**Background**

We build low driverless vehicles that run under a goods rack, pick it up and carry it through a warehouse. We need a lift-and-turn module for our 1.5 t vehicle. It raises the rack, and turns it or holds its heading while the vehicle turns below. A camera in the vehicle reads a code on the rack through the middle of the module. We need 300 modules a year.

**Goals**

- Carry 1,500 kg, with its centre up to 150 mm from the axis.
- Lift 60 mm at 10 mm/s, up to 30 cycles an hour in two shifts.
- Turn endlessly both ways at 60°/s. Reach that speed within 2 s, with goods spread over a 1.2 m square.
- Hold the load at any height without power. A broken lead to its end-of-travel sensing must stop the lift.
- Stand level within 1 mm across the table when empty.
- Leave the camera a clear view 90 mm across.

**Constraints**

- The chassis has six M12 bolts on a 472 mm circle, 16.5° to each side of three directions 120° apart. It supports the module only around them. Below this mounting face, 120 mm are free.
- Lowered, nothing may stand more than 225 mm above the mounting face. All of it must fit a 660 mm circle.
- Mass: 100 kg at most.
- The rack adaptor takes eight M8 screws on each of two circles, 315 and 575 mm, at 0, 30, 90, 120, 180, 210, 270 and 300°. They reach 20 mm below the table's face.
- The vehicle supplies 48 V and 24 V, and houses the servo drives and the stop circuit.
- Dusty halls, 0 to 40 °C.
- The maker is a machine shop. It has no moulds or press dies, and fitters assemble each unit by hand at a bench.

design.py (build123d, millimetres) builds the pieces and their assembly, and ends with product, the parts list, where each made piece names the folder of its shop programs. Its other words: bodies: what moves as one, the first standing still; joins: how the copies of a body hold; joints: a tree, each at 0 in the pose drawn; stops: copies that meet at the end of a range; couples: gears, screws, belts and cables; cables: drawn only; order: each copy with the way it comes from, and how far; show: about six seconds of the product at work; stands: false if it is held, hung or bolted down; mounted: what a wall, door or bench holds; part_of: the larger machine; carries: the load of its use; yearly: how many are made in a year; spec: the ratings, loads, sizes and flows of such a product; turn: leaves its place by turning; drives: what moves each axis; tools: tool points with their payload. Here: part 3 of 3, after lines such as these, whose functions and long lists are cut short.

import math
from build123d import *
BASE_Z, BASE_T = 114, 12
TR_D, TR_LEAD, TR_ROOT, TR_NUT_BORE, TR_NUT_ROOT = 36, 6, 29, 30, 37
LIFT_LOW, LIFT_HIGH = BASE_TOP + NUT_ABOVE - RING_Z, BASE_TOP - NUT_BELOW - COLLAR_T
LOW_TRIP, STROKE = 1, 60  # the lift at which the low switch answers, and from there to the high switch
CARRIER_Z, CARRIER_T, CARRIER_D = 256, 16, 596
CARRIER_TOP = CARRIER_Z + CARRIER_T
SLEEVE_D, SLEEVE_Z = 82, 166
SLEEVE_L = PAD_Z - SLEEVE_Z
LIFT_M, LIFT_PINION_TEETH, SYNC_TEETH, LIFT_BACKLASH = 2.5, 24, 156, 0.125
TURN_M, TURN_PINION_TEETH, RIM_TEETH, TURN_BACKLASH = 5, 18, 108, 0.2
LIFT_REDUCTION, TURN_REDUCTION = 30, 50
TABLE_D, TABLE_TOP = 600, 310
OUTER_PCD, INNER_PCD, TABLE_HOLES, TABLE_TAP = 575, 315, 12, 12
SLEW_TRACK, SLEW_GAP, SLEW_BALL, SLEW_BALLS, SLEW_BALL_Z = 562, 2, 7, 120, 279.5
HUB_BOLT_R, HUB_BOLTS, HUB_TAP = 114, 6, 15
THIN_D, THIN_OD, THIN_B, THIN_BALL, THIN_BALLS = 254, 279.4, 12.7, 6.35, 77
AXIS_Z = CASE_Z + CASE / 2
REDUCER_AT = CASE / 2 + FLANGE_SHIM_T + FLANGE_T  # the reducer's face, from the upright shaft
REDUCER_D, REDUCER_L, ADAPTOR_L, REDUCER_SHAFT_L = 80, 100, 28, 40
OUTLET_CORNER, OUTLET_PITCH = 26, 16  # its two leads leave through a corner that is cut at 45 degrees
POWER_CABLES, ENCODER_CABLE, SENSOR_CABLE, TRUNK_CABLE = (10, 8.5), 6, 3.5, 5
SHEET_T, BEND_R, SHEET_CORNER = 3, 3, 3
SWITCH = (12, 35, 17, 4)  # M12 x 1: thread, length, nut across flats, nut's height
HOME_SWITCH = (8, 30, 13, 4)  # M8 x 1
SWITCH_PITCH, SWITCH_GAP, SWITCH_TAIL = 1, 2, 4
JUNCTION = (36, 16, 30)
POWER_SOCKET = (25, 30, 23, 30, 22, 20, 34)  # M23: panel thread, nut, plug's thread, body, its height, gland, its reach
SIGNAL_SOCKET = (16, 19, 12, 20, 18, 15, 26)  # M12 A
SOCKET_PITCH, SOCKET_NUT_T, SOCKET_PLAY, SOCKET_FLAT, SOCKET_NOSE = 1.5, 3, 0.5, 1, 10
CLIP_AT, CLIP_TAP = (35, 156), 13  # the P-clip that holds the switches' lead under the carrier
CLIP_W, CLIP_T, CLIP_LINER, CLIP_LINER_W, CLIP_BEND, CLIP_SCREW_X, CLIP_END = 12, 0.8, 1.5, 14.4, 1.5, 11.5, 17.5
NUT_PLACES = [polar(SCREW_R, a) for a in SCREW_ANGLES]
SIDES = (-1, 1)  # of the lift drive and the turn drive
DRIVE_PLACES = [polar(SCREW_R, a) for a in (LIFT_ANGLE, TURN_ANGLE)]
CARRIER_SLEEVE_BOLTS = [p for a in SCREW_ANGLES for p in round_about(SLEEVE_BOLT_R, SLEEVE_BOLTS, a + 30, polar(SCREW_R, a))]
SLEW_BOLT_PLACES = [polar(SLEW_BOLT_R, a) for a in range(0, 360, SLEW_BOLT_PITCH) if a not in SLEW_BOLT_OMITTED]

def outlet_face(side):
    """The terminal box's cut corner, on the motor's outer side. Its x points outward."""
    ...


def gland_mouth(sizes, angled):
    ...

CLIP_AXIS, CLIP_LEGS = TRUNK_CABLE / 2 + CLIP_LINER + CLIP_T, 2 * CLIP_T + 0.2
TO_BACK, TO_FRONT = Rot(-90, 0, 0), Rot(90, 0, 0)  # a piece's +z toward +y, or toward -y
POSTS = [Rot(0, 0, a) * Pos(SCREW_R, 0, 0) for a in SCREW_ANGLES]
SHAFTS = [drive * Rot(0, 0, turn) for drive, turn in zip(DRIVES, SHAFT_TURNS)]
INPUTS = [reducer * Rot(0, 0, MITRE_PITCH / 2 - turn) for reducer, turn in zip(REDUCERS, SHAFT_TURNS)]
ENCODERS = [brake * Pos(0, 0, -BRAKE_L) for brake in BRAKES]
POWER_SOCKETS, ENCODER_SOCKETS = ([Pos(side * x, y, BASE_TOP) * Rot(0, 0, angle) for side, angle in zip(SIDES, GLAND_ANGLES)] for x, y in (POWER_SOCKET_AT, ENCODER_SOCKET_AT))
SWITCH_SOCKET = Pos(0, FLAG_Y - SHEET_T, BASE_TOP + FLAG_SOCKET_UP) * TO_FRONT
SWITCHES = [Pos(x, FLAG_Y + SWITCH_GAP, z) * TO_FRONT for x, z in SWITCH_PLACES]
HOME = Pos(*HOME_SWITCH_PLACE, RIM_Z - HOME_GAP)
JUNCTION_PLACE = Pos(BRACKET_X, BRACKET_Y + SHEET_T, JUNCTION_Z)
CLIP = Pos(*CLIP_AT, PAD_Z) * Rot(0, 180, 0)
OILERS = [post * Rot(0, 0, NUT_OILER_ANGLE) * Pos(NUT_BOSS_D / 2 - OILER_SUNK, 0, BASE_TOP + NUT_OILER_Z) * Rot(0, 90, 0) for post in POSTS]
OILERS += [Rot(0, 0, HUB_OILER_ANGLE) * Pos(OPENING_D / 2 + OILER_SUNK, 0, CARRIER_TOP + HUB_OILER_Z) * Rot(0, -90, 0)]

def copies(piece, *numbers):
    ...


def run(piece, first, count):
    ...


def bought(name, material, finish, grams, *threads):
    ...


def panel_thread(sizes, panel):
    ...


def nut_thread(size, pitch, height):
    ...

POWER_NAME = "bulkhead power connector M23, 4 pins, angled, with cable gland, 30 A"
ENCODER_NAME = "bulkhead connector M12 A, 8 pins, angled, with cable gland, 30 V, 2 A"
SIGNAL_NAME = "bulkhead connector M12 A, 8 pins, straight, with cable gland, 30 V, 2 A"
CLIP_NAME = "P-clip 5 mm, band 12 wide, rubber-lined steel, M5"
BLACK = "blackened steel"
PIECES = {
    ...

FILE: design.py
    "Home sensor nut": bought("hex lock nut M8x1, 13 across flats, 4 high", "brass, nickel plated", "nickel", 3, nut_thread(HOME_SWITCH[0], SWITCH_PITCH, HOME_SWITCH[3])),
    "Junction box": bought("four-way sensor junction box with spring terminals and lead grips, 24 V 2 A", "pa66", "dark grey plastic", 25),
    "P-clip band": bought(CLIP_NAME, "zinc steel", "zinc steel", 4.2),
    "P-clip liner": {**bought(CLIP_NAME, "rubber", "black rubber", 0.6), "flexible": True},
    "Power socket": bought(POWER_NAME, "zinc, nickel plated", "nickel", 110, panel_thread(POWER_SOCKET, BASE_T)),
    "Power socket insert": bought(POWER_NAME, "pa66", "black plastic", 12),
    "Power socket nut": bought("hex lock nut M25x1.5, 30 across flats, 3 high", "brass, nickel plated", "nickel", 7.3, nut_thread(POWER_SOCKET[0], SOCKET_PITCH, SOCKET_NUT_T)),
    "Encoder socket": bought(ENCODER_NAME, "zinc, nickel plated", "nickel", 45, panel_thread(SIGNAL_SOCKET, BASE_T)),
    "Encoder socket insert": bought(ENCODER_NAME, "pa66", "black plastic", 3),
    "Signal socket": bought(SIGNAL_NAME, "zinc, nickel plated", "nickel", 35, panel_thread(SIGNAL_SOCKET, SHEET_T)),
    "Signal socket insert": bought(SIGNAL_NAME, "pa66", "black plastic", 2),
    "Socket nut": bought("hex lock nut M16x1.5, 19 across flats, 3 high", "brass, nickel plated", "nickel", 2.8, nut_thread(SIGNAL_SOCKET[0], SOCKET_PITCH, SOCKET_NUT_T)),
    **{name: {"bought": "ISO4762 M6x20", "finish": BLACK} for name in ("Nut screw", "Slewing screw")},
    "Sleeve screw": {"bought": "ISO4762 M6x30", "finish": BLACK},
    "Flange screw": {"bought": "ISO4762 M6x25", "finish": BLACK},
    "Reducer screw": {"bought": "ISO4762 M6x16", "finish": BLACK},
    "Motor screw": {"bought": "ISO4762 M5x16"},
    "Cover screw": {"bought": "ISO4762 M4x16"},
    "Case screw": {"bought": "ISO4762 M8x20"},
    "Junction screw": {"bought": "ISO4762 M4x25"},
    "Junction nut": {"bought": "ISO10511 M4"},
    "Bracket screw": {"bought": "ISO7380 M5x12"},
    "Table screw": {"bought": "ISO7380 M8x20", "finish": "stainless steel"},
    "Disc screw": {"bought": "ISO7380 M6x12"},
    "End screw": {"bought": "ISO10642 M6x16"},
    "Hub screw": {"bought": "ISO10642 M6x30"},
    "Table dowel": {"bought": "ISO2338 6x14"},
}

AXES = ("Lift", "Turn")  # drive 1 and drive 2
UP, DOWN, BACK, FRONT = [0, 0, 1], [0, 0, -1], [0, 1, 0], [0, -1, 0]
SCREW_TURN = 360 / TR_LEAD  # degrees for each mm of lift
SYNC_RATIO, TURN_RATIO = SYNC_TEETH / LIFT_PINION_TEETH, RIM_TEETH / TURN_PINION_TEETH


def pinion_of(n):
    """The pinion on keyed seat n: 1 to 3 are the screws, 4 and 5 the drive shafts."""
    return f"Lift pinion-{n}" if n < 5 else "Turn pinion-1"


def seat_copies(n):
    return [pinion_of(n), f"Pinion key-{n}", f"End washer-{n}", f"End screw-{n}"]


BODIES = {
    "base": ["Base plate-1"],
    "carrier": [
        "Carrier-1", "Hub-1", "Lubricator-4", "Grease nipple-1", "Sync bearing inner ring-1", "Sync bearing balls-1", "Slewing bearing inner ring-1", "Slewing bearing balls-1",
        "Switch bracket-1", "Junction box-1", "Home sensor-1", "Home sensor nut-1", "P-clip band-1", "P-clip liner-1", *run("Bracket screw", 3, 3),
        *[c for piece in ("Gear case", "Fill plug", "Case cover", "Case seal", "Shim", "Upper bearing outer ring", "Lower bearing outer ring", "Reducer flange", "Flange shim", "Junction screw", "Junction nut", "Slewing bearing seal") for c in run(piece, 1, 2)],
        *[c for piece in ("Sleeve", "Sleeve seal", "Pinion seal", "Proximity sensor") for c in run(piece, 1, 3)],
        *[c for piece in ("Taper bearing cup", "Sensor nut", "Hub screw") for c in run(piece, 1, 6)],
        *[c for piece in ("Case screw", "Cover screw", "Flange screw", "Reducer screw", "Motor screw") for c in run(piece, 1, 8)],
        *run("Sleeve screw", 1, len(CARRIER_SLEEVE_BOLTS)), *run("Slewing screw", 1, len(SLEW_BOLT_PLACES)),
        *[f"{axis} {part}-1" for axis in AXES for part in ("reducer", "motor", "motor brake", "motor encoder")],
    ],
    "table": ["Top plate-1", "Table disc-1", *run("Disc screw", 1, TABLE_HOLES), "Slewing bearing outer ring-1", *run("Table dowel", 1, 2), *run("Table screw", 1, 8)],
    "sync gear": ["Sync gear-1", "Sync bearing outer ring-1"],
}
# The three screws in their nuts are the only guide of the lift.
JOINTS = [
    {"name": "lift", "type": "slide", "on": "base", "moves": "carrier", "at": [0, 0, CARRIER_Z], "axis": UP, "range": [LIFT_LOW, LIFT_HIGH]},
    {"name": "turn", "type": "hinge", "on": "carrier", "moves": "table", "at": [0, 0, SLEW_BALL_Z], "axis": UP},
    {"name": "sync gear", "type": "hinge", "on": "carrier", "moves": "sync gear", "at": [0, 0, CARRIER_TOP + THIN_B / 2], "axis": UP},
]
COUPLES = [
    {"follows": "screw 1", "drive": "lift", "ratio": SCREW_TURN, "between": ["Lift screw-1", "Lift nut-1"]},
    {"follows": "sync gear", "drive": "screw 1", "ratio": -1 / SYNC_RATIO, "between": ["Sync gear-1", "Lift pinion-1"]},
    *[{"follows": joint, "drive": "sync gear", "ratio": -SYNC_RATIO, "between": [pinion_of(n), "Sync gear-1"]} for joint, n in (("screw 2", 2), ("screw 3", 3), ("lift shaft", 4))],
    {"follows": "turn shaft", "drive": "turn", "ratio": TURN_RATIO, "between": ["Turn pinion-1", "Slewing bearing outer ring-1"]},
]
SOCKETS = (("Power", 1), ("Power", 2), ("Encoder", 1), ("Encoder", 2), ("Signal", 1))
JOINS = [["Sync gear-1", "Sync bearing outer ring-1", "glue"], *[[f"{kind} socket insert-{n}", f"{kind} socket-{n}", "press"] for kind, n in SOCKETS]]
JOINS += [["Lubricator-4", "Hub-1", "press"], *[[dowel, "Slewing bearing outer ring-1", "press"] for dowel in run("Table dowel", 1, 2)]]


def add_hinge(name, members, at, axis):
    BODIES[name] = members
    JOINTS.append({"name": name, "type": "hinge", "on": "carrier", "moves": name, "at": list(at), "axis": axis})


for n, place in enumerate(NUT_PLACES, 1):
    pair = (2 * n - 1, 2 * n)
    add_hinge(f"screw {n}", [f"{piece}-{n}" for piece in ("Lift screw", "End collar", "Stop ring", "Locknut")] + copies("Taper bearing cone", *pair) + seat_copies(n), (*place, SLEEVE_Z + SLEEVE_L / 2), UP)
    JOINS += [[f"Sleeve seal-{n}", f"Sleeve-{n}", "press"], [f"Pinion seal-{n}", "Carrier-1", "press"], [f"Lubricator-{n}", f"Lift nut-{n}", "press"]]
    JOINS += [[f"Taper bearing {ring}-{k}", f"{seat}-{n}", "press"] for k in pair for ring, seat in (("cup", "Sleeve"), ("cone", "Lift screw"))]

for n, (axis, (x, y), ratio) in enumerate(zip(AXES, DRIVE_PLACES, (LIFT_REDUCTION, TURN_REDUCTION)), 1):
    name = axis.lower()
    add_hinge(f"{name} shaft", [f"{piece}-{n}" for piece in ("Output shaft", "Mitre gear", "Mitre key", "Thrust ring", "Upper bearing inner ring", "Lower bearing inner ring")] + seat_copies(n + 3) + [f"Pinion key-{n + 5}"], (x, y, AXIS_Z), UP)
    add_hinge(f"{name} reducer", [f"{axis} reducer output-1", f"Input mitre gear-{n}", f"Input key-{n}", f"End washer-{n + 5}", f"End screw-{n + 5}"], (x, y - REDUCER_AT, AXIS_Z), BACK)
    add_hinge(f"{name} rotor", [f"{axis} motor rotor-1", f"Motor key-{n}", f"{axis} reducer input-1"], (x, y - REDUCER_AT - REDUCER_L, AXIS_Z), BACK)
    COUPLES += [
        {"follows": f"{name} reducer", "drive": f"{name} shaft", "ratio": -1, "between": [f"Input mitre gear-{n}", f"Mitre gear-{n}"]},
        {"follows": f"{name} rotor", "drive": f"{name} reducer", "ratio": ratio, "between": [f"{axis} reducer input-1", f"{axis} reducer output-1"], "unit": True},
    ]
    JOINS += [[f"Case seal-{n}", f"Gear case-{n}", "press"], [f"Input mitre gear-{n}", f"{axis} reducer output-1", "press"]]
    JOINS += [[f"{piece}-{n}", f"Output shaft-{n}", "press"] for piece in ("Upper bearing inner ring", "Mitre gear", "Lower bearing inner ring")]


def put(names, way=None, travel=40, **more):
    names = [names] if isinstance(names, str) else names
    return {"put": names, **({"from": list(way), "travel": travel} if way else {}), **more}


def toward(place, way=(0, 0, 1)):
    """A direction of a placed piece, in the product."""
    return [round(v, 6) for v in (place * Pos(*way)).position - place.position]


def point(place, *at):
    return [round(v, 3) for v in (place * Pos(*at)).position]


def screw_unit_steps(n):
    lower, upper = ([f"Taper bearing cup-{k}", f"Taper bearing cone-{k}"] for k in (2 * n - 1, 2 * n))
    return [
        {"group": f"screw unit {n}", "steps": [
            put(f"Sleeve-{n}"), put(lower, DOWN), put(f"Sleeve seal-{n}", DOWN), put(f"Stop ring-{n}", DOWN), put(f"Lift screw-{n}", DOWN, 150),
            put(upper, UP, 80), put(f"Locknut-{n}", UP, 60), put(f"Pinion key-{n}", toward(POSTS[n - 1], (1, 0, 0)), 40)]},
        put(f"@screw unit {n}", UP, 156, lead=TR_LEAD, at=[*NUT_PLACES[n - 1], 0]),
        put(f"End collar-{n}", DOWN, 15),
    ]


def drive_steps(n, axis):
    shaft_side, input_side = toward(SHAFTS[n - 1], (1, 0, 0)), toward(INPUTS[n - 1], (1, 0, 0))
    four = 4 * n - 3
    return [
        {"group": f"shaft {n}", "steps": [
            put(f"Output shaft-{n}"), put([f"Upper bearing outer ring-{n}", f"Upper bearing inner ring-{n}"], UP, 70), put(f"Mitre key-{n}", shaft_side, 20),
            put(f"Mitre gear-{n}", DOWN, 50), put(f"Thrust ring-{n}", DOWN, 20), put([f"Lower bearing outer ring-{n}", f"Lower bearing inner ring-{n}"], DOWN, 20)]},
        {"group": f"cover {n}", "steps": [put(f"Case cover-{n}"), put(f"Shim-{n}", UP, 20)]},
        {"group": f"reducer {n}", "steps": [
            put([f"{axis} reducer-1", f"{axis} reducer output-1", f"{axis} reducer input-1"]), put(f"Input key-{n}", input_side, 60),
            put(f"Reducer flange-{n}", BACK, 50), put(run("Reducer screw", four, 4), BACK), put(f"Flange shim-{n}", BACK),
            put(f"Input mitre gear-{n}", BACK, 45), put(f"End washer-{n + 5}", BACK, 20), put(f"End screw-{n + 5}", BACK, 25)]},
        {"group": f"motor {n}", "steps": [put([f"{axis} motor{part}-1" for part in ("", " rotor", " brake", " encoder")]), put(f"Motor key-{n}", [1, 0, 0], 50)]},
        {"group": f"drive {n}", "steps": [
            put(f"Gear case-{n}"), put(f"@shaft {n}", DOWN, 150), put(f"@cover {n}", DOWN, 20), put(run("Cover screw", four, 4), DOWN, 25), put(f"Case seal-{n}", UP, 50),
            put(f"Pinion key-{n + 3}", shaft_side, 70), put(f"Pinion key-{n + 5}", [-v for v in shaft_side], 70),
            put(f"@reducer {n}", FRONT, 50), put(run("Flange screw", four, 4), FRONT, 130), put(f"Fill plug-{n}", [-1, 0, 0], 20),
            put(f"@motor {n}", FRONT, 45), put(run("Motor screw", four, 4), FRONT, 175)]},
    ]


# Every screw and the end collars go in with threadlocker; gears, lift threads and bearings are greased
# The five sockets come wired on their leads. They go into base and flag while the carrier hangs over them.
ORDER = [
    put("Base plate-1"), put("Lift flag-1", UP), put(run("Bracket screw", 1, 2), UP, 120),
    put(run("Lift nut", 1, 3), UP, 70), put(run("Nut screw", 1, 12), UP), *[put(f"Lubricator-{n}", toward(OILERS[n - 1]), 25) for n in (1, 2, 3)],
    *[step for n in (1, 2, 3) for step in screw_unit_steps(n)],
    *[step for n, axis in enumerate(AXES, 1) for step in drive_steps(n, axis)],
    {"group": "carrier", "steps": [
        put("Carrier-1"), put(["P-clip band-1", "P-clip liner-1"], DOWN, 20), put("Switch bracket-1", DOWN), put(run("Bracket screw", 3, 3), DOWN, 110),
        put("Junction box-1", BACK, 30), put(run("Junction screw", 1, 2), BACK), put(run("Junction nut", 1, 2), FRONT, 20),
        put(run("Proximity sensor", 1, 3), BACK), put(copies("Sensor nut", 1, 3, 5), FRONT, 14), put(copies("Sensor nut", 2, 4, 6), BACK, 30),
        put("Home sensor-1", DOWN, 30), put("Home sensor nut-1", DOWN, 30), put("Grease nipple-1", DOWN, 20),
        put("@drive 1", DOWN, 120), put("@drive 2", DOWN, 120), put(run("Case screw", 1, 8), UP)]},
    *[put([f"{kind} socket-{n}", f"{kind} socket insert-{n}"], FRONT if kind == "Signal" else UP) for kind, n in SOCKETS],
    put(run("Power socket nut", 1, 2), DOWN, 30), put(run("Socket nut", 1, 2), DOWN, 30), put("Socket nut-3", BACK, 30),
    put("@carrier", UP, 170), put(run("Sleeve screw", 1, len(CARRIER_SLEEVE_BOLTS)), UP, 45), put(run("Pinion seal", 1, 3), UP),
    # The dowels are pressed in at the bench, with the anvil under the rim, so that no force goes through the balls.
    {"group": "slewing ring", "steps": [
        put([*[f"Slewing bearing {part}-1" for part in ("outer ring", "inner ring", "balls")], *run("Slewing bearing seal", 1, 2)]), put(run("Table dowel", 1, 2), UP, 20)]},
    put("@slewing ring", UP),
    *[put(f"Slewing screw-{n}", path=[[0, 0, -40], [round(x / 4, 3), round(y / 4, 3), 0]]) for n, (x, y) in enumerate(SLEW_BOLT_PLACES, 1)],
    {"group": "sync gear", "steps": [put("Sync gear-1"), put([f"Sync bearing {part}-1" for part in ("inner ring", "outer ring", "balls")], DOWN, 20)]},
    {"group": "hub", "steps": [put("Hub-1"), put("Lubricator-4", toward(OILERS[3]), 20), put("@sync gear", DOWN, 30)]},
    put("@hub", UP, 50), put(run("Hub screw", 1, HUB_BOLTS), UP, 45),
    put(run("Lift pinion", 1, 4), UP, 50), put("Turn pinion-1", UP, 50), put(run("End washer", 1, 5), UP, 20), put(run("End screw", 1, 5), UP, 30),
    put("Table disc-1", UP, 30), put(run("Disc screw", 1, TABLE_HOLES), UP, 25),
    put("Top plate-1", UP, 20), put(run("Table screw", 1, 8), UP, 25),
]

# Each lead that follows the lift is gripped at both ends and hangs free in one bow, which bends to 7.5 diameters at least
POWER_BOW, ENCODER_BOW, TRUNK_BOW = 53, 55, 93  # how far each bow's middle stands out from the line between its ends


def bow(d, start, end, out):
    """A lead from a plane on the carrier to a plane on the base."""
    first, last = Vector(point(start)), Vector(point(end))
    middle = (first + last) / 2 + Vector(out)
    way = [("carrier", first, toward(start)), ("carrier", middle, (last - first).normalized()), ("base", last, toward(end, (0, 0, -1)))]
    return {"d": d, "finish": "black rubber", "through": [[body, [round(v, 3) for v in at], [round(v, 3) for v in heading]] for body, at, heading in way]}


def motor_lead(n, d, along, socket, sizes, out):
    start = ENCODERS[n] * outlet_face(SIDES[n]).location * Pos(along * OUTLET_PITCH / 2, 0)
    return bow(d, start, socket * gland_mouth(sizes, True).location, (SIDES[n] * out, 0, 0))


def junction_port(x, y, z):
    return point(JUNCTION_PLACE, x * JUNCTION[0] / 2, y * JUNCTION[1], z)


def fixed_lead(d, finish, *way):
    return {"d": d, "finish": finish, "through": [["carrier", at, heading] for at, heading in way]}


def switch_lead(place, sizes, finish, *way):
    return fixed_lead(SENSOR_CABLE, finish, (point(place, 0, 0, -sizes[1]), toward(place, (0, 0, -1))), *way)


# Supply. The battery, fuses, contactor, stop button and both servo drives are the vehicle's; the module ends at its five sockets.
#   48 V, 26 A rated, limited to 42 A for 3 s: lift drive -> Power socket-1 -> 3 x 2.5 mm2 and earth, unscreened chain cable -> Lift motor
#   48 V, 11 A rated, limited to 20 A for 3 s: turn drive -> Power socket-2 -> 3 x 1.5 mm2 and earth, unscreened chain cable -> Turn motor
#   5 V, 0.15 A each: each drive's encoder input -> Encoder socket-1, -2 -> three of four screened pairs of 0.14 mm2 -> its encoder
#   24 V, 0.5 A each: each drive's brake output -> pins 7 and 8 of its encoder socket -> the fourth pair -> its brake
#   24 V, 0.1 A: the drives' inputs and the stop circuit -> Signal socket-1 -> 6 x 0.14 mm2 -> Junction box-1 -> low, high, overtravel and home sensors
#   Each lift sensor is wired to give 24 V while the lift may run, so that a broken lead stops it.
#   The stop button and the overtravel sensor each open the contactor of both drives and take the 24 V off both brakes, which close within 0.5 mm.
CABLES = [
    *[motor_lead(n, POWER_CABLES[n], 1, POWER_SOCKETS[n], POWER_SOCKET, POWER_BOW) for n in (0, 1)],
    *[motor_lead(n, ENCODER_CABLE, -1, ENCODER_SOCKETS[n], SIGNAL_SOCKET, ENCODER_BOW) for n in (0, 1)],
    switch_lead(SWITCHES[0], SWITCH, "black rubber", ([-9, 229, 229], [-1, -0.1, -0.6]), ([-32, 212, 214], [0, -0.8, -1]), (junction_port(-1, 0.5, 0), [1, 0, 0])),
    switch_lead(SWITCHES[1], SWITCH, "yellow rubber", ([27, 229, 175], [1, -0.1, 0.7]), ([37, 215, 187], [-0.2, -2, 1]), (junction_port(1, 0.5, -9), [-1, 0, 0])),
    switch_lead(SWITCHES[2], SWITCH, "black rubber", ([-27, 226, 179], [-1, -0.1, 0.4]), ([-36, 215, 189], [0.2, -2, 1]), (junction_port(-1, 0.5, -9), [1, 0, 0])),
    switch_lead(HOME, HOME_SWITCH, "black rubber", (junction_port(0, 1, -6), FRONT)),
    fixed_lead(TRUNK_CABLE, "black rubber", (junction_port(1, 0.5, 0), [1, 0, 0]), ([CLIP_AT[0] + 2, 201, 220], UP), (point(CLIP, 0, CLIP_LINER_W / 2, CLIP_AXIS), FRONT), (point(CLIP, 0, -CLIP_LINER_W / 2, CLIP_AXIS), FRONT)),
    bow(TRUNK_CABLE, CLIP * Pos(0, -CLIP_LINER_W / 2, CLIP_AXIS) * TO_FRONT, SWITCH_SOCKET * gland_mouth(SIGNAL_SOCKET, False).location, (0, -TRUNK_BOW, 0)),
]

PAYLOAD = 1500  # kg, with its centre within 150 of the axis: the gap of 1.5 under the rim then closes by less than 0.1
product = {
    "name": "AGV rotary lifting module, 48 V, 1500 kg",
    "yearly": 300,
    "pieces": PIECES,
    "bodies": BODIES,
    "joins": JOINS,
    "joints": JOINTS,
    "couples": COUPLES,
    "stops": [
        {"joint": "lift", "at": LIFT_LOW, "between": ["Stop ring-1", "Lift nut-1"]},
        {"joint": "lift", "at": LIFT_HIGH, "between": ["End collar-1", "Lift nut-1"]},
    ],
    "drives": [
        # 3.18 N m x 30 x 0.88 = 84 N m on the screws, which take 3.0 N mm for each newton when greased and 4 when run dry
        {"joint": "lift", "by": ["Lift motor-1", "Lift motor rotor-1"], "rated": 20000, "peak": 35000, "speed": 10, "brake": True},
        # 1.27 N m x 50 x 6 x 0.87
        {"joint": "turn", "by": ["Turn motor-1", "Turn motor rotor-1"], "rated": 330, "peak": 600, "speed": 60, "brake": True},
    ],
    "tools": [{"on": "Top plate-1", "at": [0, 0, TABLE_TOP], "payload_kg": PAYLOAD}],
    "cables": CABLES,
    "order": ORDER,
    "show": [
        {"move": {"lift": STROKE}, "seconds": 2},
        {"move": {"turn": 180}, "seconds": 2},
        {"move": {"turn": 90}, "seconds": 1},
        {"move": {"lift": 0}, "seconds": 2},
    ],
    # The load presses the top plate flat on the table disc, which carries it to the slewing ring. It leaves through three nuts, each between two chassis bolts.
    "carries": [{"on": ["Top plate-1"], "newtons": round(9.81 * PAYLOAD)}],
    "stands": False,
    "mounted": ["Base plate-1"],
    "part_of": "under-ride AGV",
    "spec": {"size": [TABLE_D, TABLE_D, TABLE_TOP + 4], "grams": 86000, "volts": 48, "watts": 1400},
}
